**Kick-off: folding mini camera quadcopter**

Our retail customers want a pocket-sized camera quadcopter for beginners, flown indoors and outdoors in calm, dry weather. We plan 200,000 a year. The hand controller (2.4 GHz), clip-on rotor guards and bag are separate projects.

What the aircraft must do:

- **Carrying:** folded, rotors on, it fits a pouch 90 mm long, 85 mm wide and 40 mm deep. Folding takes no tools and no more than 2 N of push at a rotor. It must stay open in flight.
- **Flying:** all-up mass 60 g at most. Full thrust at least 1.5 times the weight at the battery's nominal voltage. Six minutes of lively flight.
- **Landing:** it survives a landing at 20 times its own weight, taken on two of its four corners.
- **Camera:** 640 x 480 video to a phone over Wi-Fi. The user can set the view by hand from level to at least 15° down, and the camera must not touch the ground when the aircraft stands.
- **Battery:** swapped without tools, and the user must not be able to reach the cell. It charges from the 5 V micro-USB B leads that people already own, in 90 minutes or less.
- **Safety:** if a rotor is blocked, all four stop within half a second.
- **Repair:** beginners break rotors. A new one goes on by hand, and the user can tell which one belongs where.

Cost aim: 9 dollars ex works for the aircraft with its battery. Spend where the customer notices it, not on assembly minutes.

We are an injection moulder with a board line and hand assembly. Our moulds don't reliably fill walls under 0.7 mm. There is no soldering once boards have left the board line.

# The design

**What 60 grams and six minutes demand**

I budget 11 g for body and camera mouldings with screws, 6 g for electronics, 18 g for the battery pack and 4.5 g for each of four arms with motor and rotor: 53 g. Each rotor then carries 13.3 g in hover and must reach 20 g for the thrust target.

Lively flight takes about 17 W. A 600 mAh lithium polymer cell at 3.7 V holds 2.22 Wh, which is 7.8 minutes to empty, or 6.3 with a fifth held back. With 400 mAh and the same reserve, six minutes would allow only 11.8 W. The craft would be some 5 g lighter, but would still need about 17 x (48/53)^1.5 = 14.7 W.

A landing at 20 times the weight is 10.4 N, so about 5 N on each of two feet.

**Fitting four rotors into the pouch**

Rigid arms lose at once: the open rotors sweep 138 x 132 mm. Arms that fold one above another lose too, because a motor pod is 21 mm tall and two exceed the 40 mm depth. So all four arms swing in one plane about upright pivots, and the two pods of each side meet at the waist.

The pivots stand at x = ±22.4 and y = ±27.4, with 22 mm to each rotor. The front arms fold by 114° and the rear ones by 124°. Equal angles of 119° would put the folded pod axes 10.8 mm apart, while the catches on two facing pods need 10.9. Unequal angles stagger the pods and give 11.6.

**Rotors and motors**

The rotors are 55 mm across, with two blades. I estimate 28 g of thrust for 1.33 mN m at 27,000 rpm. Thrust and torque go with speed squared, so hover needs about 18,500 rpm and 0.63 mN m.

Brushless motors would last longer, but each needs a three-phase driver, and the cost aim rules them out. A geared motor adds wheels and a second shaft. I choose brushed coreless motors, 7 x 16 mm, that drive the rotors directly. They are good for 0.8 mN m continuously and 1.2 at the 2 A limit, and their own bushes carry the rotor. With the voltage lost in pack and leads, the nominal 3.7 V gives about 24,400 rpm: 28 x (24.4/27)² = 23 g a rotor. That takes 1.09 mN m, above the continuous rating, so full power is for bursts.

Polypropylene blades bend where a stiffer plastic would snap. Our 0.7 mm filling limit makes their tips thicker than I would like. The bore is 0.95 on a 1.0 mm shaft, a push fit by hand. One pip or two, on the blade and under the matching ear, shows which rotor goes where.

**An arm that clicks open and takes a landing**

Each arm turns on a 4 mm post in a fork between two ears of the body shells. A 1.7 x 6 screw clamps the upper ear to the post. The fork is 3.9 mm high and the arm 3.7, so the arm stays free. At the ear's rim a 5 N landing bends the arm with 5 x (22 − 5.6) = 82 N mm. Two keels give the root its full depth there; I estimate that it bears 8 N, to be drop-tested.

The rotor's reaction, at most 1.2 mN m, tries to turn the arm. A separate spring would hold it, but that is four more pieces to place. Instead, the arm's lower cover carries a springy tongue whose vee drops into a notch at each end of the swing. I estimate 20 to 35 mN m, or 0.9 to 1.6 N at the rotor.

The motor is trapped between arm and cover. Screws would add at least 800,000 pieces a year and the time to drive them, so the cover clicks into a loop on the pod. The arms come in two hands, because the leads must leave toward the waist. The cover is symmetrical, and one mould serves all four.

**Body, battery and boards**

The pack is the heaviest item and must come out, so it lies low in the middle and slides in from the tail. The flight board lies above it under the roof, and the Wi-Fi module below it in the belly, beside eight air slots. A hatch in the belly would be an alternative for the pack, but it adds a door and takes the module's place.

The cell sits in a cemented case with its charger and micro-USB socket. At 0.6 A, charging takes about 70 minutes. Two spring fingers in the lower shell hold the pack, and its contacts meet as it slides home. At the motors' limit the pack gives 4 x 2 + 0.3 = 8.3 A; the connector is good for 9 A and the cell for 12.

The flight board reads each motor's current through a shunt and stops all four 0.3 s after one is blocked.

**A camera that stays where it is put**

The camera housing turns on two stub pins, held half by the lower shell and half by the belly cover. A squeezed O-ring on each pin supplies the friction. It tilts from 0 to 20°. Fully down, the bezel's lower edge stands at 9.9 − 12.4 sin 20° − 5.2 cos 20° = 0.8 mm above the floor.

**Making it**

At this volume every shell, arm and case is moulded ABS, with walls mostly 0.9 to 1.2 mm; the rotors are polypropylene. The edges of the pods' windows, where the mould's halves shut on each other, lean 3°. Slides are kept to places that need them, such as the eye of the arm's loop and the USB opening. The bezel is plated for a bright front. Motors, cell, camera, Wi-Fi module, lamps, connectors and screws are bought.

**Wires and order of assembly**

Each motor's two leads rise in a duct in the pod, run inside the arm, pass round the hub and make a loose loop to a fork in the ear. The loop takes up the folding. Motor and lamp plugs have different pitches, so they can't be swapped. Motors, lamps and cell come with plugs on their leads and need no soldering here. The Wi-Fi module's leads and aerial must come fitted too, or be soldered on the board line; the model doesn't settle which.

Arms, camera, belly and pack are built first. The belly is screwed to the lower shell, then come flight board, lamps and arms, and the plugs go in. The top shell closes everything with the four pivot screws. The pack slides in and the rotors go on last. For service, the same four screws open the body.

**Check against the brief**

- **Pouch:** met. It is 80 mm long and 34 high. The body with folded arms is 60 wide, and about 76 with the blades turned by hand to 25° from fore-and-aft, front tips inward. Blades left crosswise won't fit.
- **Folding force and staying open:** 0.9 to 1.6 N estimated, to be tested; dry ABS friction varies.
- **Mass:** 53 g by budget, but about 56 g as drawn, to be weighed: body and camera come to 14 g, the pack to 20 and the arms to 4 each, with 6 g of electronics.
- **Thrust:** 4 x 23 / 53 = 1.7 times the weight, or 1.6 at 56 g, to be tested. It falls as the cell empties.
- **Flight time:** missed as drawn: at 56 g it is 6.3 x (53/56)^1.5 = 5.8 minutes. At 53 g it is 6.3 minutes by calculation, to be tested. The margin is small: 2 g more would use it up. Before release the walls of body and pack must be thinned, though not below 0.7 mm, until the craft weighs 53 g. Which walls can spare it has to be worked out, as 3 g is nearly a fifth of their 16 g of plastic; the landing test must use the thinner, less stiff shells. If thinning falls short, a longer cell must make up the rest, in a pack lengthened toward the tail, as the present case is full.
- **Landing:** to be tested.
- **Camera:** tilt met, with 20° against the 15° asked. Ground clearance isn't shown yet: of the 0.8 mm, the 0.1 mm of play above and below each arm in its fork can take about 0.5 as the craft stands. That leaves 0.3 for the 0.1 of play under the camera's pins, moulding tolerances and flex, which must be added up before release, and the feet lengthened if it is too little. Tall grass will touch the camera. The bought camera gives 640 x 480; the video link is to be tested.
- **Battery:** the cell is out of reach, met: the case is cemented, and its one open hole, for the charge lamp, is 1.1 mm wide. It needs no tools, but the pull that frees it, about 7 N plus the connector's grip, is to be tested, and so is charging in about 70 minutes.
- **Blocked rotor:** missed, as the stop relies on firmware, with no separate safety circuit. The firmware is set to 0.3 s, to be tested. If it fails, a rotor can go on driving against a finger while its motor overheats, so before release the flight board must get a cut-off that works without the firmware and takes the supply from all four motors within the half second. Its trigger has to be worked out: with 0.89 ohm in motor, pack and leads, a blocked motor draws 3.7 / 0.89 = 4.2 A at full power, but below about half power it draws less than the 2 A that a free one may take, so current alone won't tell them apart. So has its switch, which must carry 8 A, find room on the board and cost little thrust. The model doesn't show these changes yet: its flight board still lacks this cut-off, and its body and pack still have the unthinned walls and the present cell and case.
- **Rotor change:** push fit and pips provided; the hand force is to be tested.
- **Cost:** not costed, so the 9 dollars stay open until parts, mouldings and assembly minutes have been priced. Brushed direct drive, clicked covers, one cover mould and the plugged wiring serve it.

The tightest spot is between the catches of two pods as they pass: I expect about 0.2 mm, so moulding accuracy matters there. The 0.1 mm of play that each arm has on its post can use it up, so before release the catches must reach out less or the pivots of each side stand further apart, which isn't in the model yet. The passing is then to be tried with both arms pulled outward.

design.py (build123d, millimetres) builds the pieces and their assembly, and ends with product, the parts list, where each made piece names the folder of its shop programs. Its other words: bodies: what moves as one, the first standing still; joins: how the copies of a body hold; joints: a tree, each at 0 in the pose drawn; holds_by: the pair that keeps a setting, or hand, or load; stops: copies that meet at the end of a range; followers: pushed along until they touch; cables: drawn only; order: each copy with the way it comes from, and how far; show: about six seconds of the product at work; comes_out: pulls right out; limbs: a latch, tab or flap that bends as part of its piece; yearly: how many are made in a year; spec: the ratings, loads, sizes and flows of such a product; drives: what moves each axis; balances: it walks, flies, swims or balances. Part 1 of 3:

FILE: design.py
import math
from functools import cache

from build123d import *

# Folding camera quadcopter. +x is the craft's right, +y its nose; the origin lies on the floor, midway between the pivots.
# The clip-on propeller guards, the hand controller and the bag are accessories of the set, and are left out.

# Mouldings
WALL = 1.0
THIN_WALL = 0.9
FLOOR = 1.2  # of belly and pods, which take the landings
RIB = 1.0
DRAFT = 1.0
FINE_DRAFT = 0.6
SHUT_OFF = 3  # the lean of an opening's edge, where the mould's halves shut on each other
PLAY = 0.1  # a side, in running fits
TOUCH = 0.02  # at stops
LEAD_IN = 0.25  # on posts and pilots
VENT = 1.5  # width of the air slots

# Folding arms
PIVOT_X, PIVOT_Y = 22.4, 27.4
ARM_LENGTH = 22
ARM_SWEEP = 31  # from straight sideways
FRONT_FOLD, REAR_FOLD = 114, 124  # folded, it is 60 wide; the pods of a side pass each other whichever folds first
CORNERS = {"front right": (1, 1), "front left": (-1, 1), "rear left": (-1, -1), "rear right": (1, -1)}
BLADE_ANGLES = {"front right": 119, "front left": 43, "rear left": 131, "rear right": 56}

# Body, in plan
NOSE_Y = 41.4
NOSE_CORNER = (9.8, 40.6)
CHEEK_CORNER = (18, 32.5)
SHOULDER_CORNER = (19.2, 13.3)
SHOULDER_ROOT = (12.3, 4.6)
WAIST = 15.8  # half width
HIP, HIP_Y, WAIST_REAR = 18.6, -27.6, -19.5
TAIL_Y, TAIL_BOW, TAIL_R = -38.8, 2.2, 10
BELLY_END, BELLY_R = 28, 5.5

# Body, in height
BELLY_BOTTOM, BELLY_BEVEL = 4.2, 2.5
BELLY_SEAM = 9.9
TAIL_BOTTOM = 12.3
TAIL_UNDERCUT = ((-32.6, TAIL_BOTTOM), (-39.5, 18.2))  # y, z
HEAD_BOTTOM = 16.1
CHIN = ((31.5, HEAD_BOTTOM), (42, 20.4))  # y, z
SEAM, CHEEK_SEAM, NOSE_SEAM = 18.6, 21.3, 23.6
SEAM_LINE = ((31.8, SEAM), (32.1, CHEEK_SEAM), (38.5, CHEEK_SEAM), (40.2, NOSE_SEAM))  # y, z
LEDGE = 24.2
LEDGE_ROWS = (  # the rounded ledge round waist and tail: z, and how far waist, hips and tail have drawn in
    (23, 0.1, 0.7, 0.8), (23.8, 0.3, 1.1, 1.1), (24.4, 1.0, 2.1, 1.7), (24.9, 2.2, 3.9, 2.7), (25.4, 3.9, 6.4, 4.2),
)
TAIL_SLOT, TAIL_SLOT_TOP, TAIL_SLOT_R = 13, 21, 1.2  # half width, height and corner of the way in for the battery

# Roof: an arched spine that sinks between the shoulders toward the nose
CROWN, CROWN_Y, ARCH_R, CAMBER_R = 28.6, -2, 300, 120
SPINE_FRONT, SPINE_WAIST, SPINE_REAR = (13.6, 12), (13.4, -10), (12.3, -34.4)
SPINE_FOOT, SPINE_END, SPINE_R, SPINE_SLOPE, SPINE_EDGE_R = 25.2, -35.8, 3, 32, 1
ROOF_ROWS = (  # y, half width of the spine, x of the ridge, its height over the spine's edge, x and z of the shoulder's edge
    (-42, 13.2, 14.2, -0.2, 18.4, 23.6),
    (-28, 13.2, 14.2, -0.2, 18.4, 24.9),
    (-14, 13.0, 14.0, -0.2, 18.3, 25.7),
    (0, 12.4, 13.4, -0.2, 18.2, 26.0),
    (14, 11.4, 12.7, -0.1, 17.9, 25.8),
    (28, 10.0, 11.8, 0.3, 17.0, 25.4),
    (42, 8.4, 10.9, 0.8, 16.0, 25.0),
)
SHOULDER_ROLL = (2.0, 3.0)  # width and drop of the shoulder's rounded edge
NOSE_EDGE_R = 0.5
ROOF_COVE_R = 0.4  # inside, where the roof meets the walls

# Power button: a round tongue in the roof, on a neck toward the tail
BUTTON_AT = (0, 0.3)
BUTTON_D, BUTTON_NECK, BUTTON_REACH, BUTTON_SLOT = 6.5, 3.4, 4.9, 0.7
SYMBOL_D, SYMBOL_STROKE, SYMBOL_GAP, SYMBOL_DEPTH = 4.5, 0.6, 1.9, 0.25
BUTTON_PIN_D, BUTTON_GAP = 1.5, 0.2
SWITCH_AT = (0, 2.6)  # under the button's free edge, which moves furthest

# Ears and pivots
EAR_R, EAR_FLAT_R = 5.6, 2.9
EAR_BOTTOM, EAR_EAVE, EAR_TOP = 13.9, 22.9, 24.4
EAR_REACH = {1: 9, -1: 12}  # into the body, front and rear
EAR_EDGE_R = 0.8
FORK_BOTTOM, FORK_TOP = 16.5, 20.4
POST_D, POST_TOP = 4, 21
THRUST_D = 5.8
PIVOT_SCREW, PIVOT_SCREW_LENGTH, PIVOT_PILOT = 1.7, 6, 1.35
PIVOT_SEAT, PIVOT_SINK_D = 22, 3.5
EAR_RIBS = (-40, 40)  # their angles from the open arm
STOP_START, HEEL_R = 0.8, 4.4  # the open arm's stop in the top shell: where its block begins, and how far in its heel reaches
DETENT_R, DETENT_LENGTH, DETENT_HEIGHT, DETENT_TIP, DETENT_FLANK = 5.2, 0.8, 0.9, 0.3, 30  # a vee, flat enough not to lock dry ABS on ABS
DETENT_DROP = 0.5  # into a notch, where the tongue stays bent by 0.3
CLIP_AT = {1: (-6.3, 0.8), -1: (-7.5, 0.8)}  # the fork that holds a motor's leads, front and rear: along the open arm, and toward the waist
CLIP_SLOT, CLIP_Z, CLIP_TOP = 1.1, 22.3, 23.1

# Arm and motor pod
BEAM_WIDTH = 7.5
BEAM_BOTTOM, BEAM_TOP = FORK_BOTTOM + PLAY, FORK_TOP - PLAY
POD_SEAM = BEAM_BOTTOM + WALL
BEAM_EAVE, BEAM_RIDGE, RIDGE_FLAT = 18.7, 21.9, 0.4
BEAM_START, BEAM_FLAT_END = 2, 8.8
BUMP_AT, BUMP_LENGTH, BUMP_PROUD = 13.5, 2.2, 0.3  # on both flanks
HUB_R, ROOT_R = 3.15, 4.45
KEEL_HALF, KEEL_END = 2.6, 9.5  # two keels reach through the cover and give the root its full depth
TONGUE_TIP, TONGUE_ROOT, TONGUE_WIDTHS, TONGUE_THICK = 4.75, 16, (2, 4.2), 1.7
LEAD_GATE = ((4.9, -1.2), (3.3, -3.2), (3.3, -5), (0, -5), (0, -2), (3, -0.3), (4.3, 0.1), (4.9, 0.1))  # in plan
POD_D, BAND_D, BAND_TOP = 9.1, 9.6, 19.4
POD_BOTTOM, POD_TOP, POD_EDGE_R = 6.2, 26.5, 0.8
LUG_WIDTH, LUG_TOP, LUG_INNER_R, LUG_OUTER_R = 4, 27.3, 1.6, 4.2
WINDOW_WIDTH, WINDOW_INNER, WINDOW_R = 1.7, 3.35, 0.5  # at the sill, from which their edges lean apart
UPPER_WINDOW, LOWER_WINDOW = 23.1, 11.4  # their sills
CRUSH_RIB_D, CRUSH = 0.6, 0.03  # four fine ribs centre the can, which lies trapped between lugs and cover; the pod keeps under 10 MPa
CUP_D = 7.24  # the cover's bore at its mouth
DUCT_WIDTH, DUCT_REACH = 3.7, 5.9
CATCH_WIDTH, CATCH_INNER, CATCH_BAR = 5.1, POD_D / 2, THIN_WALL
CATCH_REACH = CATCH_INNER + THIN_WALL
CATCH_BOTTOM, CATCH_TOP = 14.4, 20.5  # the loop is rooted above the band, so that 4.1 of its legs bend
NOTCH_ANGLE = 39  # to each side: the band is open behind the loop, and a tab of the cover fills it
BARB_WIDTH, BARB_HEIGHT, BARB_LENGTH = 2.4, 0.28, 1.3
BARB_LEDGE = CATCH_BOTTOM + CATCH_BAR + PLAY / 2
FOOT_D, FOOT_R = 3.4, 1
FOOT_CORE_D, FOOT_CORE_BOTTOM = 1.5, 2.5

# Coreless motor 7 x 16
MOTOR_D, MOTOR_LENGTH, MOTOR_FACE = 7, 16, 26
MOTOR_SHAFT, MOTOR_SHAFT_OUT, MOTOR_NOSE, MOTOR_CAP_DEPTH, MOTOR_LEAD_PITCH = 1, 5, 2.5, 0.4, 2.8

# Propeller
PROP_Z = 30.2
PROP_HUB_D, PROP_HUB_BELOW, PROP_HUB_ABOVE, PROP_HUB_R = 3.8, 2.2, 3.7, 1.1
PROP_BORE = 0.95
PROP_WEB = MOTOR_FACE + MOTOR_SHAFT_OUT - PROP_Z  # the bore's floor, on which the shaft stops
BLADE_CAMBER, BLADE_NOSE, BLADE_TAIL = 0.05, 0.15, 0.25  # camber as a share of the width; the lands at the nose and at the trailing edge
BLADE_SECTION = ((0.02, 0.5), (0.07, 0.85), (0.3, 1), (0.7, 0.95), (0.87, 0.72))  # share of the width from the nose, and of the swell over the lands
BLADE_ROWS = (  # radius, width in plan, blade angle, and thickness, which keeps the least wall that fills out to the tip
    (1, 2.9, 27, 1.1), (3.5, 4.3, 24, 0.95), (6.5, 5.7, 20.5, 0.85), (10, 6.7, 17, 0.8), (13.5, 7.2, 14.5, 0.8), (17, 7.2, 12.5, 0.8),
    (20.5, 6.7, 11, 0.8), (23.5, 5.6, 10, 0.78), (25.7, 3.9, 9.5, 0.75), (26.9, 2.3, 9, 0.75), (27.5, 0.8, 9, 0.7),
)
PIP_D, PIP_HEIGHT, PIP_PITCH, PIP_R = 0.8, 0.2, 1.5, 4.2
HAND_A, HAND_B = ("front right", "rear left"), ("front left", "rear right")

# Lamps: 3 mm LEDs in the cheeks
LAMP_AT, LAMP_HEADING = (14.6, 35.8), 45
LAMP_D, LAMP_FLANGE_D, LAMP_LENGTH, LAMP_FLANGE = 3, 3.8, 5.2, 1
LAMP_PROUD, LAMP_RING_D, LAMP_RING = 1.1, 6.2, 0.2
LAMP_LEG, LAMP_LEG_PITCH, LAMP_LEG_LENGTH = 0.5, 2.54, 2.5  # legs as cropped
CRADLE_HALF = 2.6

# Camera; its sizes run forward from the tilt axis
TILT_Y, TILT = 26, 20  # tilted right down, the bezel stays 0.8 above the feet
CAMERA_ROWS = ((0, 19, 11.6, 2.4), (5.5, 17.6, 11.3, 1.8), (11.3, 13.6, 10.4, 0.5))  # station, width, height, corner
CAMERA_WALLS = ((1, 1), (1, 1.08), (0.65, 1))  # at each station, as shares of the wall: at the sides, and above and below
CAMERA_SKIRT = 1.7
TILT_PIN_D, TILT_PIN_LENGTH = 2.5, 2.4
RING_CORD, RING_GAP = 1, 0.8  # an O-ring on each pin, squeezed between camera and cheek, holds the setting
BEZEL_THICK, BEZEL_WINDOW, BEZEL_STEP, BEZEL_SINK, BEZEL_PAD = 1.1, (10, 6.8), 0.8, 0.3, 0.4
LENS_HOLE = 3.2
SENSOR_BLOCK, SENSOR_THICK, BARREL_D, BARREL_LENGTH = 8, 2.4, 6, 2.6
SENSOR_RIB_X = 3  # four ribs hold the block level within a degree

# Battery pack
PACK_HALF, PACK_FRONT, PACK_REAR = 11.5, 22.6, -BELLY_END
PACK_BOTTOM, PACK_TOP = BELLY_SEAM + THIN_WALL + 0.05, TAIL_SLOT_TOP - 0.25
PACK_RIM = PACK_TOP - WALL
PACK_R, PACK_EDGE_R = 1.6, 1
PACK_COVE_R = THIN_WALL / 2  # inside, where the floors meet the walls
PACK_RAMP, LEDGE_RAMP = (3, 1.8), (1.5, 0.5)  # length and rise of the lead-ins under the pack's nose and on the ledges that carry it
LID_LIP = 0.5
GRIP_WIDTH, GRIP_Y, GRIP_HEIGHT = 12, -22.5, 1.5  # a ledge for the thumbnail under the tail block
RAIL_HEIGHT, HOLD_RIB_Y, HOLD_RIB_LENGTH = 2.6, -24.8, 16  # guide the pack and hold it down
HOLD_PIN_AT, HOLD_PIN_D, HOLD_PIN_HOLE, HOLD_PIN_GAP = (0, 17.8), 2, 2.4, 0.15  # reaches through the flight board and holds the pack's nose down
WELL_HALF, WELL_FRONT = 9.8, -12.7  # the tail block, which holds the charger
USB_Z, USB_OPENING = 7.6, (8, 3)
USB_MOUTH, USB_DEPTH, USB_FLANGE, USB_OVERHANG = (6.9, 1.85), 5, 0.25, 0.7  # micro-USB B with a flange, which overhangs its board
CHARGE_LAMP_X, CHARGE_LAMP_Z, CHARGE_LAMP_D = 6.4, 6.8, 1.1  # the hole through which the charge lamp shines
CELL = (20, 40, 7.5)  # pouch 752040
CELL_REAR, CELL_BOARD = -26.7, (17, 2.5, 4)  # its protection board stands ahead of the pouch: 42.5 in all
CONTACT_Z, CONTACT_PITCH, CONTACT_D, CONTACT_LENGTH = 17.9, 2, 1, 3.6  # BT2.0
CONTACT_SOCKET, CONTACT_PLUG = (5.6, 5.2, 2.6), (7.6, 2.5)
CONTACT_COLLAR, CONTACT_CUP = (7.4, 3.3), 2.1  # the socket's grip, and the solder cups behind it
CONTACT_GAP = 0.3  # between plug and socket when the pack is on its stop
SOCKET_FACE = PACK_FRONT + THIN_WALL
SOCKET_BACK, CONTACT_FACE = SOCKET_FACE - CONTACT_SOCKET[1], SOCKET_FACE + CONTACT_GAP
POCKET_TOP, POCKET_RIB_END = 20.6, 31  # the pocket in the lower shell that holds the plug
LATCH_X, LATCH_THICK, LATCH_REAR, LATCH_FRONT = PACK_HALF + PLAY, 1.3, -18.3, -14.3  # a springy finger on each side of the pack
LATCH_NOSE, LATCH_NOSE_Y, LATCH_RAMPS = 0.8, -13.85, (45, 35)  # on the lid: reach, place, and the flanks that hold and lead in
CHARGER, CHARGER_Z, CHARGER_NOTCH = (17.2, 13), 5.55, 9
CHARGER_RIB_X, SOCKET_RIB_X = 6, 2.9
CHARGE_SOCKET = (-5.15, 2.6, 270)  # on the charger: x, y and way of the leads
CHARGE_WAY = ((-9.4, 12.2), (-7.9, 11.2))  # x, z: its leads pass here between the cell and the edge of the tail block

# Flight board and its parts
BOARD_THICK, BOARD_R, BOARD_Z = 0.8, 0.8, 21.3
BOARD_TOP = BOARD_Z + BOARD_THICK
BOARD_HALF, BOARD_HEAD_HALF, BOARD_LUG_HALF = 12.5, 15.8, 14.5
BOARD_REAR, BOARD_LUG_Y, BOARD_HEAD_Y, BOARD_FRONT = -13, -9, 11.4, 24
BOARD_TAB_HALF, BOARD_TAB_Y = 4.5, 27  # carries the battery's plug
BOARD_TAIL_HALF, BOARD_TAIL_Y = 7, -18.8  # carries the amplifier for the motors' shunts
BOARD_SCREW_AT, BOARD_PIN_AT, BOARD_PIN_D, BOARD_PIN_HOLE = (13.7, 13.6), (13, -11), 1.1, 1.3
BOARD_POST_D, HOLD_DOWN_D = 2.6, 2.2
SMALL_SCREW, SMALL_SCREW_LENGTH, SMALL_PILOT, SMALL_CLEAR, SMALL_BOSS_D = 1.4, 5, 1.1, 1.6, 3
SWITCH_BODY, SWITCH_HEIGHT, PLUNGER_D, PLUNGER_TRAVEL = (3, 2.5, 1.2), 1.6, 1.5, 0.2
BAROMETER_AT, BAROMETER = (0, -10), (2, 2.5, 0.95)
FOAM, FOAM_R = (4, 4, 6), 0.5  # hangs from the roof, and the sensor squeezes it by a quarter
SOCKET_PITCH, SOCKET_DEPTH, SOCKET_HEIGHT = 1.2, 4.3, 1.4  # JST ACH
MOTOR_SOCKETS = {"front right": (11.6, 20.6, 0), "front left": (-11.6, 20.6, 180), "rear left": (-8.3, -9.8, 270), "rear right": (8.3, -9.8, 270)}  # x, y, way of the leads
LAMP_SOCKETS = ((5.6, 21.7, 90), (-5.6, 21.7, 90))
LAMP_SOCKET, LAMP_PITCH = (2.7, 3.8, 1.75), 0.8  # JST SUR, so that no lamp's plug fits a motor's socket, nor the other way round
LAMP_PLUG_NOSE, LAMP_PLUG_GRIP = (1.8, 2, 0.9), (1.2, 3, 1.4)  # in the socket, and ahead of it
WIFI_SOCKET = (9.3, 4, 0)
AERIAL_PAD, WIRE_HOLE = (-11.1, -2.7), 0.6

# Belly
BELLY_SCREWS, BELLY_SEAT, BELLY_SINK_D = ((10.8, 18.6), (-10.8, 18.6), (0, -9.3)), 5.5, 3
BELLY_COVE_R, BELLY_BLEND_R = FLOOR / 2, FLOOR  # in its inside corners, and inside its bevel
BELLY_VENT_AT, BELLY_VENTS, BELLY_VENT_LENGTH, BELLY_VENT_PITCH = (10.9, 1), 8, 3, 2.8  # beside the Wi-Fi module
WIFI, WIFI_AT, TAPE, TAPE_R = (15, 25), (0.5, 6), (13, 22, 0.5), 1
WIFI_WINDOW, WIFI_LEAD_X = (5.5, 14.6, 9), 13.7  # x to x, and length: its plug is picked up through the floor, and the lead rises beside the pack
WIFI_Z = BELLY_BOTTOM + FLOOR + TAPE[2]
TROUGH_X, TROUGH_WIDTH, TROUGH_REAR, TROUGH_FRONT, TROUGH_BOTTOM = -10.3, 5, -11, 14, 1.7
SLEEVE_D, SLEEVE_LENGTH = 2.6, 16
GUIDE_AT, GUIDE, GUIDE_BOTTOM = (-12, -17.4), (3.4, 1.8), 0.9
AERIAL_TIP = (-18.2, -36.2, 5.4)

# Wires
LEAD_D, CELL_LEAD_D = 0.6, 1.1  # 28 and 22 AWG, thin-walled; the motors are ordered with black leads and their plugs, 50 long in front and 62 behind
LAMP_LEAD_D = 0.4  # 32 AWG, as their plugs take; the lamps come with leads and plugs
AERIAL_D, COAX_D = 0.4, 0.8
RIBBON_THICK = 0.15

LOW = (Align.CENTER, Align.CENTER, Align.MIN)
BIG = 120


# ---------------------------------------------------------------- shared features
def tan(degrees):
    return math.tan(math.radians(degrees))


def polar(radius, degrees):
    return Vector(radius * math.cos(math.radians(degrees)), radius * math.sin(math.radians(degrees)))


def both_sides(points):
    return [(side * x, *rest) for x, *rest in points for side in (1, -1)]


def mirrored(points):
    return [*points, *[(-x, y) for x, y in reversed(points)]]


def arm_place(corner):
    """On the pivot, with x along the open arm."""
    side, end = CORNERS[corner]
    heading = end * ARM_SWEEP if side > 0 else 180 - end * ARM_SWEEP
    return Location((side * PIVOT_X, end * PIVOT_Y, 0), (0, 0, heading))


def fold_angle(corner):
    """Each arm folds toward the waist."""
    side, end = CORNERS[corner]
    return -side * end * (FRONT_FOLD if end > 0 else REAR_FOLD)


def clip_place(corner):
    """Under the fork for the motor's leads, with x along the open arm."""
    along, aside = CLIP_AT[CORNERS[corner][1]]
    return arm_place(corner) * Pos(along, math.copysign(aside, fold_angle(corner)))


def rotor_at(corner, z):
    return (arm_place(corner) * Pos(ARM_LENGTH, 0, z)).position


def lamp_place(side):
    """On the cheek, with z along the lamp and y up."""
    way = polar(1, 90 - side * LAMP_HEADING)
    return Plane((side * LAMP_AT[0], LAMP_AT[1], CHEEK_SEAM), x_dir=(-way.Y, way.X, 0), z_dir=way).location


def drafted(outline, start, end, inset=0, draft=DRAFT):
    """A prism from the level start to the level end, toward which it narrows."""
    with BuildSketch() as plan:
        add(outline)
        if inset:
            offset(amount=-inset, kind=Kind.INTERSECTION)
    with BuildPart() as prism:
        with BuildSketch(Plane((0, 0, start), x_dir=(1, 0, 0), z_dir=(0, 0, end - start))):
            add(plan.sketch if end > start else plan.sketch.mirror(Plane.XZ))
        extrude(amount=abs(end - start), taper=draft)
    return prism.part


def panel(x0, x1, y0, y1, radius=0):
    with BuildSketch() as plan:
        with Locations(((x0 + x1) / 2, (y0 + y1) / 2)):
            Rectangle(abs(x1 - x0), abs(y1 - y0))
        if radius:
            fillet(plan.vertices(), radius)
    return plan.sketch


def pillar(diameter, start, end, draft=FINE_DRAFT):
    """A round boss or core pin on the z axis, of that diameter at start, narrowing toward end."""
    with BuildPart() as boss:
        with BuildSketch(Plane.XZ):
            Polygon((0, start), (diameter / 2, start), (diameter / 2 - abs(end - start) * tan(draft), end), (0, end), align=None)
        revolve(axis=Axis.Z)
    return boss.part


def pilot(diameter, mouth, end, draft=0):
    """The hole for a screw that forms its own thread, with a lead-in at its mouth."""
    with BuildPart() as hole:
        add(pillar(diameter, mouth, end, draft))
        add(pillar(diameter + 1.4 * LEAD_IN, mouth, mouth + math.copysign(2 * LEAD_IN, end - mouth), 35))
    return hole.part


def air_slot(length, start, end):
    """A vent along y."""
    return drafted(panel(-VENT / 2, VENT / 2, -length / 2, length / 2, 0.4), start, end, draft=0)


def across(profile, width=BIG):
    """A side profile (y, z), drawn across the craft."""
    with BuildPart() as bar:
        with BuildSketch(Plane.YZ):
            Polygon(*profile, align=None)
        extrude(amount=width / 2, both=True)
    return bar.part


def vee(length, width, height, tip):
    """A ridge along x that stands on z = 0, with a flat tip."""
    return across(((-width / 2, 0), (width / 2, 0), (tip / 2, height), (-tip / 2, height)), length)


# ---------------------------------------------------------------- outlines of the body
def head_plan():
    with BuildSketch() as plan:
        with BuildLine():
            Polyline(mirrored((NOSE_CORNER, CHEEK_CORNER, SHOULDER_CORNER, SHOULDER_ROOT))[::-1])
            ThreePointArc(NOSE_CORNER, (0, NOSE_Y), (-NOSE_CORNER[0], NOSE_CORNER[1]))
        make_face()
    return plan.sketch


def tail_plan(front, hip=HIP, tail=TAIL_Y):
    """The tail and hips, and the flanks that run forward from them."""
    corner = (hip, tail + TAIL_BOW * (hip / HIP) ** 2)
    with BuildSketch() as plan:
        with BuildLine():
            Polyline(mirrored((corner, (hip, HIP_Y), *front)))
            ThreePointArc((-corner[0], corner[1]), (0, tail), corner)
        make_face()
        fillet(plan.vertices().group_by(Axis.Y)[0], TAIL_R - HIP + hip)
    return plan.sketch


def deck(inset):
    """Waist and tail of the top shell, up to the foot of the spine."""
    plans = []
    for k, (z, waist, hip, tail) in enumerate(((SEAM, 0, 0, 0), *LEDGE_ROWS)):
        lean = math.radians((0, 8, 35, 60, 70, 75)[k])
        side, down = inset * math.cos(lean), inset * math.sin(lean) if k else inset
        flank = WAIST - waist - side
        plans.append(Pos(0, 0, z - down) * tail_plan(((flank, WAIST_REAR), (flank, SHOULDER_CORNER[1] + 2)), HIP - hip - side, TAIL_Y + tail + side))
    with BuildPart() as block:
        loft(plans[:2], ruled=True)
        loft(plans[1:])
    return block.part


def spine(inset):
    """The spine's sloping flanks, from the ledge up past the roof."""
    with BuildPart() as block:
        for z in (LEDGE - inset, CROWN + 0.3):
            lean = (z - SPINE_FOOT) * tan(SPINE_SLOPE) + 1.35 * inset
            rear = (SPINE_REAR[0] - lean, SPINE_REAR[1] + lean)
            with BuildSketch(Plane.XY.offset(z)) as plan:
                with BuildLine():
                    for side in (1, -1):
                        ThreePointArc(*[(side * (x - lean), y) for x, y in (SPINE_FRONT, SPINE_WAIST)], (side * rear[0], rear[1]))
                    Line(*both_sides([(SPINE_FRONT[0] - lean, SPINE_FRONT[1])]))
                    ThreePointArc(rear, (0, SPINE_END + lean), (-rear[0], rear[1]))
                make_face()
                fillet(plan.vertices().group_by(Axis.Y)[0], SPINE_R - lean / 2)
        loft(ruled=True)
    return block.part


def belly_plan():
    with BuildSketch() as plan:
        Rectangle(2 * WAIST, 2 * BELLY_END)
        fillet(plan.vertices().group_by(Axis.Y)[0], BELLY_R)
    return plan.sketch


def ear_plan(end, inset):
    with BuildSketch() as plan:
        Circle(EAR_R)
        Rectangle(EAR_REACH[end] + inset, 2 * EAR_R, align=(Align.MAX, Align.CENTER))
    return plan.sketch


def crown(y):
    return CROWN - (y - CROWN_Y) ** 2 / (2 * ARCH_R)


def under_roof(inset):
    with BuildPart() as roof:
        for y, half, ridge, rise, edge_x, edge_z in ROOF_ROWS:
            top = crown(y) - inset
            spine_z = top - half**2 / (2 * CAMBER_R)
            edge = (edge_x - 0.7 * inset, edge_z - 0.9 * inset)
            foot = (edge[0] + SHOULDER_ROLL[0], edge[1] - SHOULDER_ROLL[1])
            with BuildSketch(Plane.XZ.offset(-y)):
                with BuildLine():
                    ThreePointArc((-half, spine_z), (0, top), (half, spine_z))
                    for side in (1, -1):
                        slope = Line((side * ridge, spine_z + rise), (side * edge[0], edge[1]))
                        TangentArc(slope @ 0, (side * half, spine_z), tangent=-(slope % 0))
                        TangentArc(slope @ 1, (side * foot[0], foot[1]), tangent=slope % 1)
                    Polyline(mirrored((foot, (foot[0] + 2, BELLY_SEAM))))
                make_face()
        loft()
    return roof.part


def under_seam():
    """The seam between the shells is level, and steps up to the lamps and again to the nose."""
    with BuildPart() as block:
        Box(BIG, BIG, SEAM, align=LOW)
        half = CHEEK_CORNER[0] + 0.3
        add(across(((BIG / 2, SEAM), (BIG / 2, NOSE_SEAM), *SEAM_LINE[::-1])) & drafted(panel(-half, half, 0, BIG / 2), SEAM, NOSE_SEAM, draft=SHUT_OFF))
    return block.part


def fork_window(corner, grow=0):
    """What the arm sweeps; its two ends are the stops."""
    fold = fold_angle(corner)
    way, half, reach = math.copysign(1, fold), BEAM_WIDTH / 2 + TOUCH + grow, 2 * EAR_R + 1
    opened, folded = polar(half, -way * 90), polar(half, fold + way * 90)
    with BuildPart() as window:
        with BuildSketch(Plane.XY.offset(FORK_BOTTOM)):
            Polygon(opened, opened + polar(reach, 0), polar(reach + 2, fold / 3), polar(reach + 2, 2 * fold / 3), folded + polar(reach, fold), folded, align=None)
        extrude(amount=FORK_TOP - FORK_BOTTOM)
    return window.part.moved(arm_place(corner))


def heel(grow=0):
    """Its face is square to the ear's wall, so that a push on the open arm runs along the wall. With grow, the arm's notch for it."""
    flank = BEAM_WIDTH / 2 + TOUCH
    angle = math.degrees(math.asin(flank / EAR_R))
    with BuildSketch() as plan:
        Polygon((0, 0), polar(EAR_R + grow - 0.1, angle), polar(EAR_R + grow - 0.1, angle + 25), align=None)
        Circle(HEEL_R - grow, mode=Mode.SUBTRACT)
    return drafted(plan.sketch, FORK_TOP + grow, SEAM - grow, draft=0).rotate(Axis.Z, -math.degrees(TOUCH / EAR_R) if grow else 0)


def ear_ribs(start, end):
    """They tie an ear's rim, on which the arm bears, to its boss."""
    with BuildPart() as ribs:
        with Locations(*[Rot(0, 0, angle) for angle in EAR_RIBS]):
            add(drafted(panel(POST_D / 2, EAR_R - WALL / 2, -RIB / 2 - 0.05, RIB / 2 + 0.05), start, end))
    return ribs.part


# ---------------------------------------------------------------- top shell
def roof_room(block, inset):
    """The room that a block keeps under the roof, with its upper edges rounded."""
    with BuildPart() as room:
        add(block)
        add(under_roof(inset), mode=Mode.INTERSECT)
        roof = [face for face in room.faces() if face.normal_at().Z > math.cos(math.radians(45))]
        rim = [edge for face in roof for edge in face.edges()]
        fillet([edge for edge in rim if rim.count(edge) == 1], ROOF_COVE_R)
    return room.part


@cache
def top_body(inset):
    """The top shell as one solid; with an inset, the room inside it."""
    base = SEAM - inset
    grow = inset * (1 - tan(DRAFT))
    with BuildPart() as body:
        for block in (drafted(head_plan(), base, CROWN + 1, grow), spine(inset)):
            add(roof_room(block, inset) if inset == WALL else block)
        if inset < WALL:
            add(under_roof(inset), mode=Mode.INTERSECT)
        if not inset:
            fillet([e for e in body.edges() if e.bounding_box().min.Z > CHEEK_SEAM and e.bounding_box().min.Y > CHEEK_CORNER[1] - 0.5], NOSE_EDGE_R)
            fillet([e for e in body.edges() if e.bounding_box().min.Z > SPINE_FOOT + 1 and e.bounding_box().min.Y < SPINE_WAIST[1]], SPINE_EDGE_R)
        add(deck(inset))
        for corner, (side, end) in CORNERS.items():
            eave = EAR_EAVE - 0.55 * inset
            with BuildPart(mode=Mode.PRIVATE) as ear:
                add(drafted(ear_plan(end, inset), base, eave, grow))
                extrude(ear.faces().sort_by(Axis.Z)[-1], EAR_TOP - inset - eave, taper=math.degrees(math.atan2(EAR_R - EAR_FLAT_R, EAR_TOP - EAR_EAVE)))
                fillet([e for e in ear.edges().filter_by(Plane.XY) if e.center().Z > base and e.center().X > EAR_R - EAR_FLAT_R - EAR_REACH[end] + 0.1], WALL / 2 if inset else EAR_EDGE_R)
            add(ear.part.moved(arm_place(corner)))
    return body.part


def lamp_seats(grow=0):
    with BuildPart() as seats:
        with Locations(*[lamp_place(side) * Pos(0, 0, LAMP_PROUD - LAMP_LENGTH + LAMP_FLANGE - PLAY) for side in (1, -1)]):
            Cylinder(LAMP_D / 2 + PLAY + grow, LAMP_LENGTH, align=LOW)
    return seats.part


def lamp_rings():
    with BuildPart() as rings:
        with Locations(*[lamp_place(side) * Pos(0, 0, -WALL / 2) for side in (1, -1)]):
            Cylinder(LAMP_RING_D / 2, WALL / 2 + LAMP_RING, align=LOW)
    return rings.part


def tail_slot():
    with BuildPart() as slot:
        add(drafted(panel(-TAIL_SLOT, TAIL_SLOT, TAIL_Y - 3, -BELLY_END - 4), SEAM - 1, TAIL_SLOT_TOP))
        fillet(slot.edges().filter_by(Axis.Y).group_by(Axis.Z)[-1], TAIL_SLOT_R)
    return slot.part


def pivot_sinks():
    """The sunk seats and clearance holes of the pivot screws."""
    with BuildPart() as sinks:
        with Locations(*[arm_place(corner) for corner in CORNERS]):
            add(pillar(PIVOT_SINK_D, EAR_TOP + 1, PIVOT_SEAT, DRAFT))
            add(pillar(PIVOT_SCREW + 2 * PLAY, PIVOT_SEAT, POST_TOP, 0))
    return sinks.part


def button_cuts():
    """The slot that frees the button, and the sunk ring and bar by which a finger finds it."""
    stem = (Align.CENTER, Align.MAX)
    with BuildPart() as cuts:
        with BuildSketch(Plane.XY.offset(CROWN - 2 * WALL)) as slot:
            Circle(BUTTON_D / 2 + BUTTON_SLOT)
            Rectangle(BUTTON_NECK + 2 * BUTTON_SLOT, BUTTON_REACH, align=stem)
            Circle(BUTTON_D / 2, mode=Mode.SUBTRACT)
            Rectangle(BUTTON_NECK, BUTTON_REACH, align=stem, mode=Mode.SUBTRACT)
            fillet([v for v in slot.vertices() if v.Y < -1], 0.3)
        extrude(amount=3 * WALL)
        with BuildSketch(Plane.XY.offset(CROWN - SYMBOL_DEPTH)):
            Circle(SYMBOL_D / 2)
            Circle(SYMBOL_D / 2 - SYMBOL_STROKE, mode=Mode.SUBTRACT)
            Rectangle(SYMBOL_GAP, SYMBOL_D, align=stem, mode=Mode.SUBTRACT)
            SlotCenterPoint((0, -1.2), (0, 0), SYMBOL_STROKE)
        extrude(amount=WALL)
    return cuts.part.moved(Location(BUTTON_AT))


def top_fittings():
    """What hangs inside the top shell."""
    with BuildPart() as fittings:
        with Locations(*[arm_place(corner) for corner in CORNERS]):
            add(pillar(THRUST_D, EAR_TOP, FORK_TOP))
            add(ear_ribs(EAR_TOP, FORK_TOP))
            add(pillar(POST_D + PLAY, FORK_TOP, POST_TOP, 0), mode=Mode.SUBTRACT)
        for corner in CORNERS:  # the block that stops the open arm
            way = math.copysign(1, fold_angle(corner))
            add(drafted(panel(STOP_START, EAR_R, -way * (BEAM_WIDTH / 2 - PLAY), -way * EAR_R), EAR_TOP, SEAM, draft=FINE_DRAFT).moved(arm_place(corner)))
        with Locations(BUTTON_AT):  # the button's pad
            add(pillar(BUTTON_D - 1, CROWN, CROWN - WALL - SYMBOL_DEPTH, DRAFT))
        with Locations(SWITCH_AT):  # and its pin
            add(pillar(BUTTON_PIN_D, CROWN, BOARD_TOP + SWITCH_HEIGHT + BUTTON_GAP, DRAFT))
        with Locations(*both_sides([BOARD_PIN_AT])):  # hold the board's rear corners down
            add(pillar(HOLD_DOWN_D, LEDGE + 2, BOARD_TOP + 0.05))
        with Locations((0, BOARD_TAB_Y)):  # and its front edge, over the battery's plug
            add(pillar(HOLD_DOWN_D, CROWN, BOARD_TOP + 0.05))
        with BuildPart(mode=Mode.PRIVATE) as pin:  # the pack's nose slides under it before the contacts meet
            add(pillar(HOLD_PIN_D, CROWN, PACK_TOP + HOLD_PIN_GAP))
            chamfer(pin.edges().sort_by(Axis.Z)[0], 0.4)
        add(pin.part.moved(Location(HOLD_PIN_AT)))
        add(drafted(panel(-HOLD_RIB_LENGTH / 2, HOLD_RIB_LENGTH / 2, HOLD_RIB_Y - FLOOR / 2, HOLD_RIB_Y + FLOOR / 2), CROWN, TAIL_SLOT_TOP, draft=FINE_DRAFT))  # holds the pack's tail down
        add(top_body(WALL / 2), mode=Mode.INTERSECT)
    return fittings.part


def make_top_shell():
    with BuildPart() as shell:
        add(top_body(0))
        add(lamp_rings())
        add(top_body(WALL), mode=Mode.SUBTRACT)
        add(top_fittings())
        add(under_seam(), mode=Mode.SUBTRACT)
        add([fork_window(corner) for corner in CORNERS], mode=Mode.SUBTRACT)
        add([(heel() if fold_angle(corner) < 0 else heel().mirror(Plane.XZ)).moved(arm_place(corner)) for corner in CORNERS])
        add([tail_slot(), lamp_seats(), pivot_sinks(), button_cuts()], mode=Mode.SUBTRACT)
    return shell.part


# ---------------------------------------------------------------- lower shell
@cache
def lower_body(inset):
    """The lower shell as one solid, up past its seam; with an inset, the room inside it."""
    top = NOSE_SEAM + 0.5 + inset
    grow = inset - (top - SEAM) * tan(DRAFT)
    with BuildPart() as head:
        add(drafted(head_plan(), top, HEAD_BOTTOM + inset, grow))
        (y0, z0), (y1, z1) = CHIN
        add(across(((y0 - 3, z0 + inset - 3 * (z1 - z0) / (y1 - y0)), (y1, 0), (y1, z1 + inset))), mode=Mode.SUBTRACT)
    with BuildPart() as tail:
        add(drafted(tail_plan(((WAIST - 2, WAIST_REAR - 3),)), top, TAIL_BOTTOM + inset, grow))
        (y0, z0), (y1, z1) = TAIL_UNDERCUT
        add(across(((y0 + 3, z0 + 1.3 * inset - 3 * (z1 - z0) / (y0 - y1)), (y1, z1 + 1.3 * inset), (y1, 0))), mode=Mode.SUBTRACT)
        if inset:
            add(drafted(panel(-TAIL_SLOT, TAIL_SLOT, TAIL_Y - 3, -BELLY_END + 3), TAIL_BOTTOM, top + 1, -inset - 0.2), mode=Mode.SUBTRACT)
    with BuildPart() as body:
        add(drafted(belly_plan(), top, BELLY_SEAM + inset * THIN_WALL / WALL, grow))
        add([head.part, tail.part])
        for corner, (side, end) in CORNERS.items():
            with BuildPart(mode=Mode.PRIVATE) as ear:
                add(drafted(ear_plan(end, inset), top, EAR_BOTTOM + inset, grow))
                if not inset:
                    fillet(ear.faces().sort_by(Axis.Z)[0].edges(), EAR_EDGE_R)
                elif end > 0:  # a wall closes the ear's end where it stands clear of the flank
                    way = math.copysign(1, fold_angle(corner))
                    add(drafted(panel(-2 * EAR_REACH[end], inset + 0.2 - EAR_REACH[end], way * 0.3, way * 2 * EAR_R), EAR_BOTTOM, top), mode=Mode.SUBTRACT)
            add(ear.part.moved(arm_place(corner)))
    return body.part


def battery_way():
    """The open tail, and the gap in the floor for the pack's tail block, whose end is the pack's stop. Beside the gap the floor runs to the tail as two ledges."""
    floor, rear = BELLY_SEAM + THIN_WALL, -BELLY_END + 0.4
    run, rise = LEDGE_RAMP
    with BuildPart() as way:
        add(drafted(panel(-TAIL_SLOT, TAIL_SLOT, TAIL_Y - 3, -BELLY_END + 5), SEAM + 0.5, TAIL_BOTTOM - 0.3))
        with BuildPart() as over_ledges:
            add(across(((TAIL_Y - 2, floor - rise), (rear, floor - rise), (rear + run, floor), (rear + 4, floor), (rear + 4, SEAM), (TAIL_Y - 2, SEAM))))
            add(drafted(panel(-PACK_HALF - 0.3, PACK_HALF + 0.3, TAIL_Y - 3, 0), SEAM + 0.5, BELLY_SEAM), mode=Mode.INTERSECT)
        add(drafted(panel(-WELL_HALF - 0.25, WELL_HALF + 0.25, TAIL_Y - 3, WELL_FRONT + TOUCH), PACK_BOTTOM + 0.5, BELLY_SEAM - 0.5, draft=FINE_DRAFT))
        left, right, length = WIFI_WINDOW
        add(drafted(panel(left, right, WIFI_SOCKET[1] - length / 2, WIFI_SOCKET[1] + length / 2, 0.5), floor + RAIL_HEIGHT, BELLY_SEAM - 0.5, draft=FINE_DRAFT))
    return way.part


def tilted(forward, up):
    """Where a point of the camera lies when it looks fully down."""
    c, s = math.cos(math.radians(TILT)), math.sin(math.radians(TILT))
    return TILT_Y + forward * c + up * s, BELLY_SEAM - forward * s + up * c


CAMERA_HALF = CAMERA_ROWS[0][1] / 2
GAP_HALF = CAMERA_HALF + RING_GAP
DOWN_STOP = tilted(-CAMERA_SKIRT, -CAMERA_ROWS[0][2] / 2)
BEARING_TOP = BELLY_SEAM + 2.1


def leaning_wall(y, z):
    """All that lies behind a plane through y, z which leans toward the nose."""
    return across(((0, 0), (y - z * tan(SHUT_OFF), 0), (y + (SEAM - z) * tan(SHUT_OFF), SEAM), (0, SEAM)))


def tilt_bearings(grow=0):
    """Half in the lower shell and half in the belly cover."""
    with BuildPart() as bearings:
        with Locations((0, TILT_Y, BELLY_SEAM)):
            Cylinder(TILT_PIN_D / 2 + PLAY + grow, 2 * (CAMERA_HALF + TILT_PIN_LENGTH + 2 * PLAY + grow), rotation=(0, 90, 0))
    return bearings.part


def camera_gap():
    """Its flanks stand upright beside the friction rings, and lean in above them; its rear edge leans all the way."""
    rear, bottom = DOWN_STOP[0] - PLAY, BELLY_SEAM - 0.5
    with BuildPart() as gap:
        add(drafted(panel(-GAP_HALF, GAP_HALF, rear - 1, BELLY_END + 1), bottom, BEARING_TOP))
        extrude(gap.faces().sort_by(Axis.Z)[-1], HEAD_BOTTOM - BEARING_TOP, taper=SHUT_OFF)
        add(leaning_wall(rear, bottom), mode=Mode.SUBTRACT)
    return gap.part


def lower_fittings():
    """What stands inside the lower shell."""
    floor, rail = BELLY_SEAM + THIN_WALL / 2, PACK_HALF + PLAY
    with BuildPart() as fittings:
        for corner in CORNERS:
            way = math.copysign(1, fold_angle(corner))
            with BuildPart(mode=Mode.PRIVATE) as pivot:
                with BuildSketch(Plane.XY.offset(EAR_BOTTOM + WALL / 2)):  # the detent's track runs on into the ear
                    add(panel(-4.4, 0, way * 2.6, way * (EAR_R - WALL / 2)))
                    Circle(EAR_R - WALL - 0.1, mode=Mode.SUBTRACT)
                extrude(amount=FORK_BOTTOM - EAR_BOTTOM - WALL / 2)
                add(pillar(THRUST_D, EAR_BOTTOM + WALL / 2, FORK_BOTTOM, DRAFT))
                add(ear_ribs(EAR_BOTTOM + WALL / 2, FORK_BOTTOM))
                add(pillar(POST_D, FORK_BOTTOM, POST_TOP, DRAFT))
                chamfer(pivot.edges().sort_by(Axis.Z)[-1], LEAD_IN)
            add(pivot.part.moved(arm_place(corner)))
        for side in (1, -1):
            add(drafted(panel(side * rail, side * (rail + RIB), BOARD_PIN_AT[1], PACK_FRONT), floor, floor + RAIL_HEIGHT, draft=0))
            add(drafted(panel(side * BOARD_PIN_AT[0], side * (WAIST - WALL / 2), BOARD_PIN_AT[1] - 1, BOARD_PIN_AT[1] + 1), floor, SEAM - 0.3))
            add(drafted(panel(side * BOARD_SCREW_AT[0], side * (WAIST - WALL / 2), BOARD_SCREW_AT[1] - 1.2, BOARD_SCREW_AT[1] + 1.2), floor, HEAD_BOTTOM + WALL / 2))
            add(drafted(panel(side * CAMERA_HALF, side * (CAMERA_HALF + TILT_PIN_LENGTH + 1.2), TILT_Y - 2.1, BELLY_END - WALL / 2), floor, BEARING_TOP, draft=0))
        with Locations(*both_sides([BOARD_SCREW_AT])):
            add(pillar(SMALL_BOSS_D + 0.2, floor, BOARD_Z))
        with Locations(*both_sides([BOARD_PIN_AT])):
            add(pillar(BOARD_POST_D, floor, BOARD_Z))
            add(pillar(BOARD_PIN_D, BOARD_Z, BOARD_TOP - PLAY, 4))
        flange = LAMP_PROUD - LAMP_LENGTH
        for side in (1, -1):  # cradles: the lamp's flange lies between their two ribs
            with BuildPart(mode=Mode.PRIVATE) as cradle:
                add(drafted(panel(-CRADLE_HALF, CRADLE_HALF, -flange - LAMP_FLANGE - 0.05 - PLAY - RIB, -flange - LAMP_FLANGE - PLAY), HEAD_BOTTOM, CHEEK_SEAM, draft=FINE_DRAFT))
                add(drafted(panel(-CRADLE_HALF, CRADLE_HALF, -flange, -flange + RIB), HEAD_BOTTOM, CHEEK_SEAM - 0.6, draft=FINE_DRAFT))
            add(cradle.part.moved(lamp_place(side) * Rot(-90, 0, 0) * Pos(0, 0, -CHEEK_SEAM)) & lower_body(WALL / 2))
    return fittings.part


def latch_fingers():
    """The noses on the battery's lid spread them by 0.6 and drop in ahead of them: 5 N in and 7 N out."""
    with BuildPart() as fingers:
        for side in (1, -1):
            add(drafted(panel(side * LATCH_X, side * (LATCH_X + LATCH_THICK), LATCH_REAR, LATCH_FRONT, 0.3), BELLY_SEAM + THIN_WALL / 2, PACK_TOP, draft=FINE_DRAFT))
    return fingers.part

def plug_pocket():
    """It takes the push and the pull on the battery's plug off the solder joints; the pack's socket enters between its lips."""
    half, mouth = CONTACT_PLUG[0] / 2 + PLAY, CONTACT_SOCKET[0] / 2 + LEAD_IN
    rear, front = CONTACT_FACE - PLAY / 2, CONTACT_FACE + CONTACT_PLUG[1] + PLAY / 2
    with BuildPart() as pocket:
        add(drafted(panel(-half - WALL, half + WALL, rear - WALL, front + WALL + PLAY), HEAD_BOTTOM, POCKET_TOP, draft=FINE_DRAFT))
        add(drafted(panel(-half, half, rear, front), POCKET_TOP, HEAD_BOTTOM, -0.04, FINE_DRAFT), mode=Mode.SUBTRACT)
        add(drafted(panel(-half, half, rear, front), POCKET_TOP, POCKET_TOP - 0.6, -LEAD_IN, 25), mode=Mode.SUBTRACT)
        add(drafted(panel(-mouth, mouth, rear - 2 * WALL, front - WALL), POCKET_TOP, HEAD_BOTTOM, draft=FINE_DRAFT), mode=Mode.SUBTRACT)
        with Locations(*both_sides([(half, 0)])):  # ribs tie it to the floor of the nose
            add(across(((front + 0.5, HEAD_BOTTOM + WALL / 2), (POCKET_RIB_END, HEAD_BOTTOM + WALL / 2), (POCKET_RIB_END, HEAD_BOTTOM + WALL), (front + 0.5, POCKET_TOP - 0.6)), RIB))
    return pocket.part


def lead_clips():
    """A fork inside each ear grips the motor's leads, well clear of the arm's stop and above the seam. Between fork and arm they roll in an upright loop."""
    half = CLIP_SLOT / 2 + RIB
    with BuildPart() as clips:
        with Locations(*[clip_place(corner) for corner in CORNERS]):
            add(drafted(panel(-0.55, 0.55, -half, half), EAR_BOTTOM + WALL / 2, CLIP_TOP, draft=FINE_DRAFT))
            add(drafted(panel(-RIB, RIB, -CLIP_SLOT / 2, CLIP_SLOT / 2), CLIP_TOP, CLIP_Z - LEAD_D, draft=0), mode=Mode.SUBTRACT)
    return clips.part


def lower_holes():
    """Pilots for the screws."""
    with BuildPart() as holes:
        with Locations(*[arm_place(corner) for corner in CORNERS]):
            add(pilot(PIVOT_PILOT, POST_TOP, EAR_BOTTOM + WALL, 0.7))
        with Locations(*both_sides([BOARD_SCREW_AT])):
            add(pilot(SMALL_PILOT, BOARD_Z, BOARD_Z - SMALL_SCREW_LENGTH))
        with Locations(*BELLY_SCREWS):
            add(pilot(SMALL_PILOT, BELLY_SEAT + WALL, BELLY_SEAM + THIN_WALL))
    return holes.part


def detent_notches():
    """One for the open arm and one for the folded arm."""
    with BuildPart() as notches:
        for corner in CORNERS:
            with Locations(*[arm_place(corner) * Rot(0, 0, turn) * Pos(DETENT_R, 0, FORK_BOTTOM) * Rot(180, 0, 0) for turn in (0, fold_angle(corner))]):
                add(vee(1.9, DETENT_TIP + 2 * DETENT_DROP / tan(DETENT_FLANK), DETENT_DROP + 0.05, DETENT_TIP - 0.1 / tan(DETENT_FLANK)))
    return notches.part


def make_lower_shell():
    with BuildPart() as shell:
        add(lower_body(0))
        add(lamp_rings())
        add(lower_body(WALL), mode=Mode.SUBTRACT)
        add(under_seam(), mode=Mode.INTERSECT)
        add([fork_window(corner) for corner in CORNERS], mode=Mode.SUBTRACT)
        add(lower_fittings())
        with Locations(*BELLY_SCREWS):
            add(pillar(SMALL_BOSS_D, BELLY_SEAM, BELLY_SEAT + WALL))
        station, _, height, _ = CAMERA_ROWS[1]  # a rib under the nose stops the camera when it looks ahead
        add(drafted(panel(-5, 5, TILT_Y + station, TILT_Y + station + THIN_WALL), HEAD_BOTTOM + WALL / 2, BELLY_SEAM + height / 2 + 0.01, draft=0))
        for cutter in (battery_way(), camera_gap(), tilt_bearings(), lamp_seats(), lower_holes(), detent_notches()):
            add(cutter, mode=Mode.SUBTRACT)
        add([latch_fingers(), plug_pocket(), lead_clips()])
        for corner in CORNERS:  # pips under each ear say which propeller it takes
            with Locations(arm_place(corner)), GridLocations(PIP_PITCH, 0, 1 if corner in HAND_A else 2, 1):
                add(pillar(PIP_D, EAR_BOTTOM, EAR_BOTTOM - PIP_HEIGHT, 20))
    return shell.part


# ---------------------------------------------------------------- belly cover
def belly_recess(grow):
    """Room for the battery's tail block."""
    half, front = WELL_HALF + 0.3 + grow, WELL_FRONT + 0.3 + grow
    return drafted(panel(-half, half, TAIL_Y, front, BELLY_COVE_R + grow), BELLY_BOTTOM - 1, BELLY_SEAM + 2, draft=FINE_DRAFT)


@cache
def belly_body(inset):
    top, bottom = BELLY_SEAM + inset, BELLY_BOTTOM + inset * FLOOR / WALL
    with BuildPart() as body:
        add(drafted(belly_plan(), top, bottom, inset + (SEAM - top) * tan(DRAFT)))
        chamfer([e for e in body.faces().sort_by(Axis.Z)[0].edges() if e.center().Y < BELLY_END - 2], BELLY_BEVEL - 0.7 * inset)
        if inset == WALL:  # the bevel blends into floor and wall
            fillet([e for e in body.edges(Select.LAST).filter_by(Plane.XY) if e.center().Y < BELLY_END - 2], BELLY_BLEND_R)
        add(belly_recess(inset * FLOOR / WALL), mode=Mode.SUBTRACT)
        if inset == WALL:  # coves along the walls of the recess and the front wall
            walls = [*body.faces(Select.LAST), body.faces().sort_by(Axis.Y)[-1]]
            walls = [face for face in walls if abs(face.normal_at().Z) < 0.1 and abs(face.center().X) < WELL_HALF + 2]
            rim = [edge for face in walls for edge in face.edges() if edge.center().Z < top - TOUCH]
            fillet([edge for edge in rim if rim.count(edge) == 1], BELLY_COVE_R)
        with BuildPart() as trough:  # for the Wi-Fi aerial
            add(drafted(panel(TROUGH_X - TROUGH_WIDTH / 2, TROUGH_X + TROUGH_WIDTH / 2, TROUGH_REAR, TROUGH_FRONT), bottom + 0.5, TROUGH_BOTTOM + inset, inset, 2))
            chamfer(trough.faces().sort_by(Axis.Z)[0].edges(), 0.9 - 0.5 * inset)
    return body.part


def belly_gap():
    """For the camera; its rear edge leans."""
    with BuildPart() as gap:
        add(drafted(panel(-GAP_HALF - 0.06, GAP_HALF + 0.06, DOWN_STOP[0] - 1, BELLY_END + 1), BELLY_BOTTOM - 0.5, BELLY_SEAM, draft=FINE_DRAFT))
        add(leaning_wall(DOWN_STOP[0] - PLAY / 2, DOWN_STOP[1]), mode=Mode.SUBTRACT)
    return gap.part


def belly_sinks():
    """The sunk seats and clearance holes of the belly's screws."""
    with BuildPart() as sinks:
        with Locations(*BELLY_SCREWS):
            add(pillar(BELLY_SINK_D, BELLY_BOTTOM - 0.5, BELLY_SEAT, DRAFT))
            add(pillar(SMALL_CLEAR, BELLY_SEAT, BELLY_SEAT + WALL, 0))
    return sinks.part


def aerial_slot():
    return drafted(panel(TROUGH_X - 0.5, TROUGH_X + 0.5, TROUGH_REAR - 0.05, TROUGH_REAR + 2), BELLY_BOTTOM + FLOOR + 0.5, TROUGH_BOTTOM + WALL + 0.5, draft=0)


def make_belly_cover():
    floor = BELLY_BOTTOM + WALL / 2
    with BuildPart() as cover:
        add(belly_body(0))
        add(belly_body(WALL), mode=Mode.SUBTRACT)
        with Locations(*BELLY_SCREWS):  # sunk seats with a socket for the lower shell's bosses
            add(pillar(SMALL_BOSS_D + PLAY + 2 * WALL, floor, BELLY_SEAT + WALL + 0.6))
            add(pillar(SMALL_BOSS_D + PLAY, BELLY_SEAT + WALL, BELLY_SEAM, 0), mode=Mode.SUBTRACT)
        for side in (1, -1):  # cheeks with the lower halves of the tilt bearings
            add(drafted(panel(side * CAMERA_HALF, side * (GAP_HALF + FLOOR + PLAY), DOWN_STOP[0] - 1, BELLY_END - WALL / 2), floor, BELLY_SEAM, draft=FINE_DRAFT))
        add(drafted(panel(-CAMERA_HALF - 1, CAMERA_HALF + 1, DOWN_STOP[0] - WALL - 0.1, DOWN_STOP[0] + 1), floor, DOWN_STOP[1] + 0.6, draft=0))  # stops the camera
        with Locations(GUIDE_AT):  # fork that guides the aerial wire
            add(drafted(panel(-GUIDE[0] / 2, GUIDE[0] / 2, -GUIDE[1] / 2, GUIDE[1] / 2, 0.4), floor + 0.4, GUIDE_BOTTOM, draft=2))
            add(drafted(panel(-0.5, 0.5, -GUIDE[1], GUIDE[1]), GUIDE_BOTTOM, BELLY_BOTTOM - 0.6, draft=0), mode=Mode.SUBTRACT)
        with Locations(Location(BELLY_VENT_AT, (0, 0, 90))), GridLocations(BELLY_VENT_PITCH, 0, BELLY_VENTS, 1):
            add(air_slot(BELLY_VENT_LENGTH, BELLY_BOTTOM, BELLY_BOTTOM + FLOOR + 0.5), mode=Mode.SUBTRACT)
        for cutter in (belly_gap(), belly_sinks(), aerial_slot(), tilt_bearings()):
            add(cutter, mode=Mode.SUBTRACT)
    return cover.part


# ---------------------------------------------------------------- arms
def pod_windows(sill, open_end, square=None):
    """Four slots that show the motor; they run out at the end of the pod. square: the angle of one whose sill isn't rounded."""
    with BuildPart() as windows:
        for angle in (0, 90, 180, 270):
            with BuildPart(mode=Mode.PRIVATE) as slot:
                add(drafted(panel(WINDOW_INNER, DUCT_REACH + 1, -WINDOW_WIDTH / 2, WINDOW_WIDTH / 2), sill, open_end, draft=-SHUT_OFF))
                if angle != square:
                    fillet(slot.edges().filter_by(Axis.X).group_by(Axis.Z)[-1 if sill > open_end else 0], WINDOW_R)
            add(slot.part.moved(Location((ARM_LENGTH, 0, 0), (0, 0, angle))))
    return windows.part


def beam(inset, start, end):
    """The roof-shaped beam with the flat beside the ear; with an inset, the channel for the leads."""
    half, eave, ridge = BEAM_WIDTH / 2 - inset, BEAM_EAVE - 0.55 * inset, BEAM_RIDGE - 1.3 * inset
    with BuildPart() as bar:
        with BuildSketch(Plane.YZ.offset(start)):
            Polygon(*mirrored(((half, POD_SEAM - inset), (half - 0.02, eave), (RIDGE_FLAT / 2, ridge))), align=None)
        extrude(amount=end - start)
        with BuildSketch(Plane.XZ):
            step = BEAM_FLAT_END + inset
            Polygon((0, BEAM_TOP - inset), (step, BEAM_TOP - inset), (step + 0.8, BEAM_RIDGE + 1), (0, BEAM_RIDGE + 1), align=None)
        extrude(amount=BEAM_WIDTH, both=True, mode=Mode.SUBTRACT)
    return bar.part


def motor_bore():
    """A drafted bore, in which four straight ribs grip the can for half its length."""
    radius, seat = MOTOR_D / 2, MOTOR_FACE - MOTOR_LENGTH / 2
    with BuildPart() as bore:
        with BuildSketch(Plane.XZ):
            Polygon((0, POD_SEAM), (radius + PLAY + LEAD_IN, POD_SEAM), (radius + PLAY, POD_SEAM + 0.4), (radius + TOUCH, MOTOR_FACE), (0, MOTOR_FACE), align=None)
        revolve(axis=Axis.Z)
        with PolarLocations(radius - CRUSH + CRUSH_RIB_D / 2, 4, 45):
            add(pillar(CRUSH_RIB_D, MOTOR_FACE, seat, 0), mode=Mode.SUBTRACT)
            add(pillar(CRUSH_RIB_D, seat, POD_SEAM, 35), mode=Mode.SUBTRACT)
    return bore.part.moved(Pos(ARM_LENGTH, 0))


def catch_loop():
    """The loop that takes the cover's barb. Its legs are free for 4.1 down to the bar: the barb strains them by under 2 % as it passes, and not at all when it is home."""
    root = POD_D / 2 - 0.2
    with BuildPart() as loop:
        with BuildSketch(Plane.XZ):
            Polygon((CATCH_INNER, CATCH_BOTTOM + 0.15), (CATCH_INNER + 0.1, CATCH_BOTTOM), (CATCH_REACH, CATCH_BOTTOM), (CATCH_REACH, BAND_TOP), (CATCH_REACH - 0.2, BAND_TOP + 0.5),
                    (root, CATCH_TOP), (root, BAND_TOP), (CATCH_INNER, BAND_TOP), align=None)
        revolve(axis=Axis.Z)
        with BuildPart(mode=Mode.INTERSECT):
            for end in (CATCH_BOTTOM, CATCH_TOP):
                add(drafted(panel(0, CATCH_REACH + 1, -CATCH_WIDTH / 2, CATCH_WIDTH / 2), BAND_TOP, end, draft=FINE_DRAFT))
    return loop.part.moved(Pos(ARM_LENGTH, 0)) - catch_eye()


def catch_eye():
    return drafted(panel(ARM_LENGTH, ARM_LENGTH + CATCH_REACH + 1, -BARB_WIDTH / 2 - 0.2, BARB_WIDTH / 2 + 0.2), CATCH_TOP + 0.5, CATCH_BOTTOM + CATCH_BAR)


def catch_notch():
    with BuildSketch() as plan:
        Polygon((0, 0), polar(BAND_D, -NOTCH_ANGLE), polar(BAND_D, NOTCH_ANGLE), align=None)
    return drafted(plan.sketch, POD_SEAM, BAND_TOP, draft=0).moved(Pos(ARM_LENGTH, 0))


def lead_gate():
    """The groove by which the leads go round the hub and leave the arm."""
    with BuildSketch() as plan:
        Polygon(*LEAD_GATE[::-1], align=None)
    return drafted(plan.sketch, BEAM_BOTTOM, BEAM_TOP - WALL, draft=0)


def tongue_plan(grow=0, end=TONGUE_ROOT):
    """The detent's tongue, which widens toward its root and runs on straight to end."""
    tip, root = (width / 2 + grow for width in TONGUE_WIDTHS)
    side = ((TONGUE_TIP - 2 * grow, tip), (TONGUE_ROOT, root), (end + 1, root))
    with BuildSketch() as plan:
        Polygon(*[(x, -y) for x, y in side], *side[::-1], align=None)
    return plan.sketch


def root_plan(grow, end):
    """Hub and keels, or the cover's opening for them."""
    with BuildSketch() as plan:
        Circle(HUB_R + grow)
        add(panel(0, end, -KEEL_HALF - grow, KEEL_HALF + grow))
    return plan.sketch
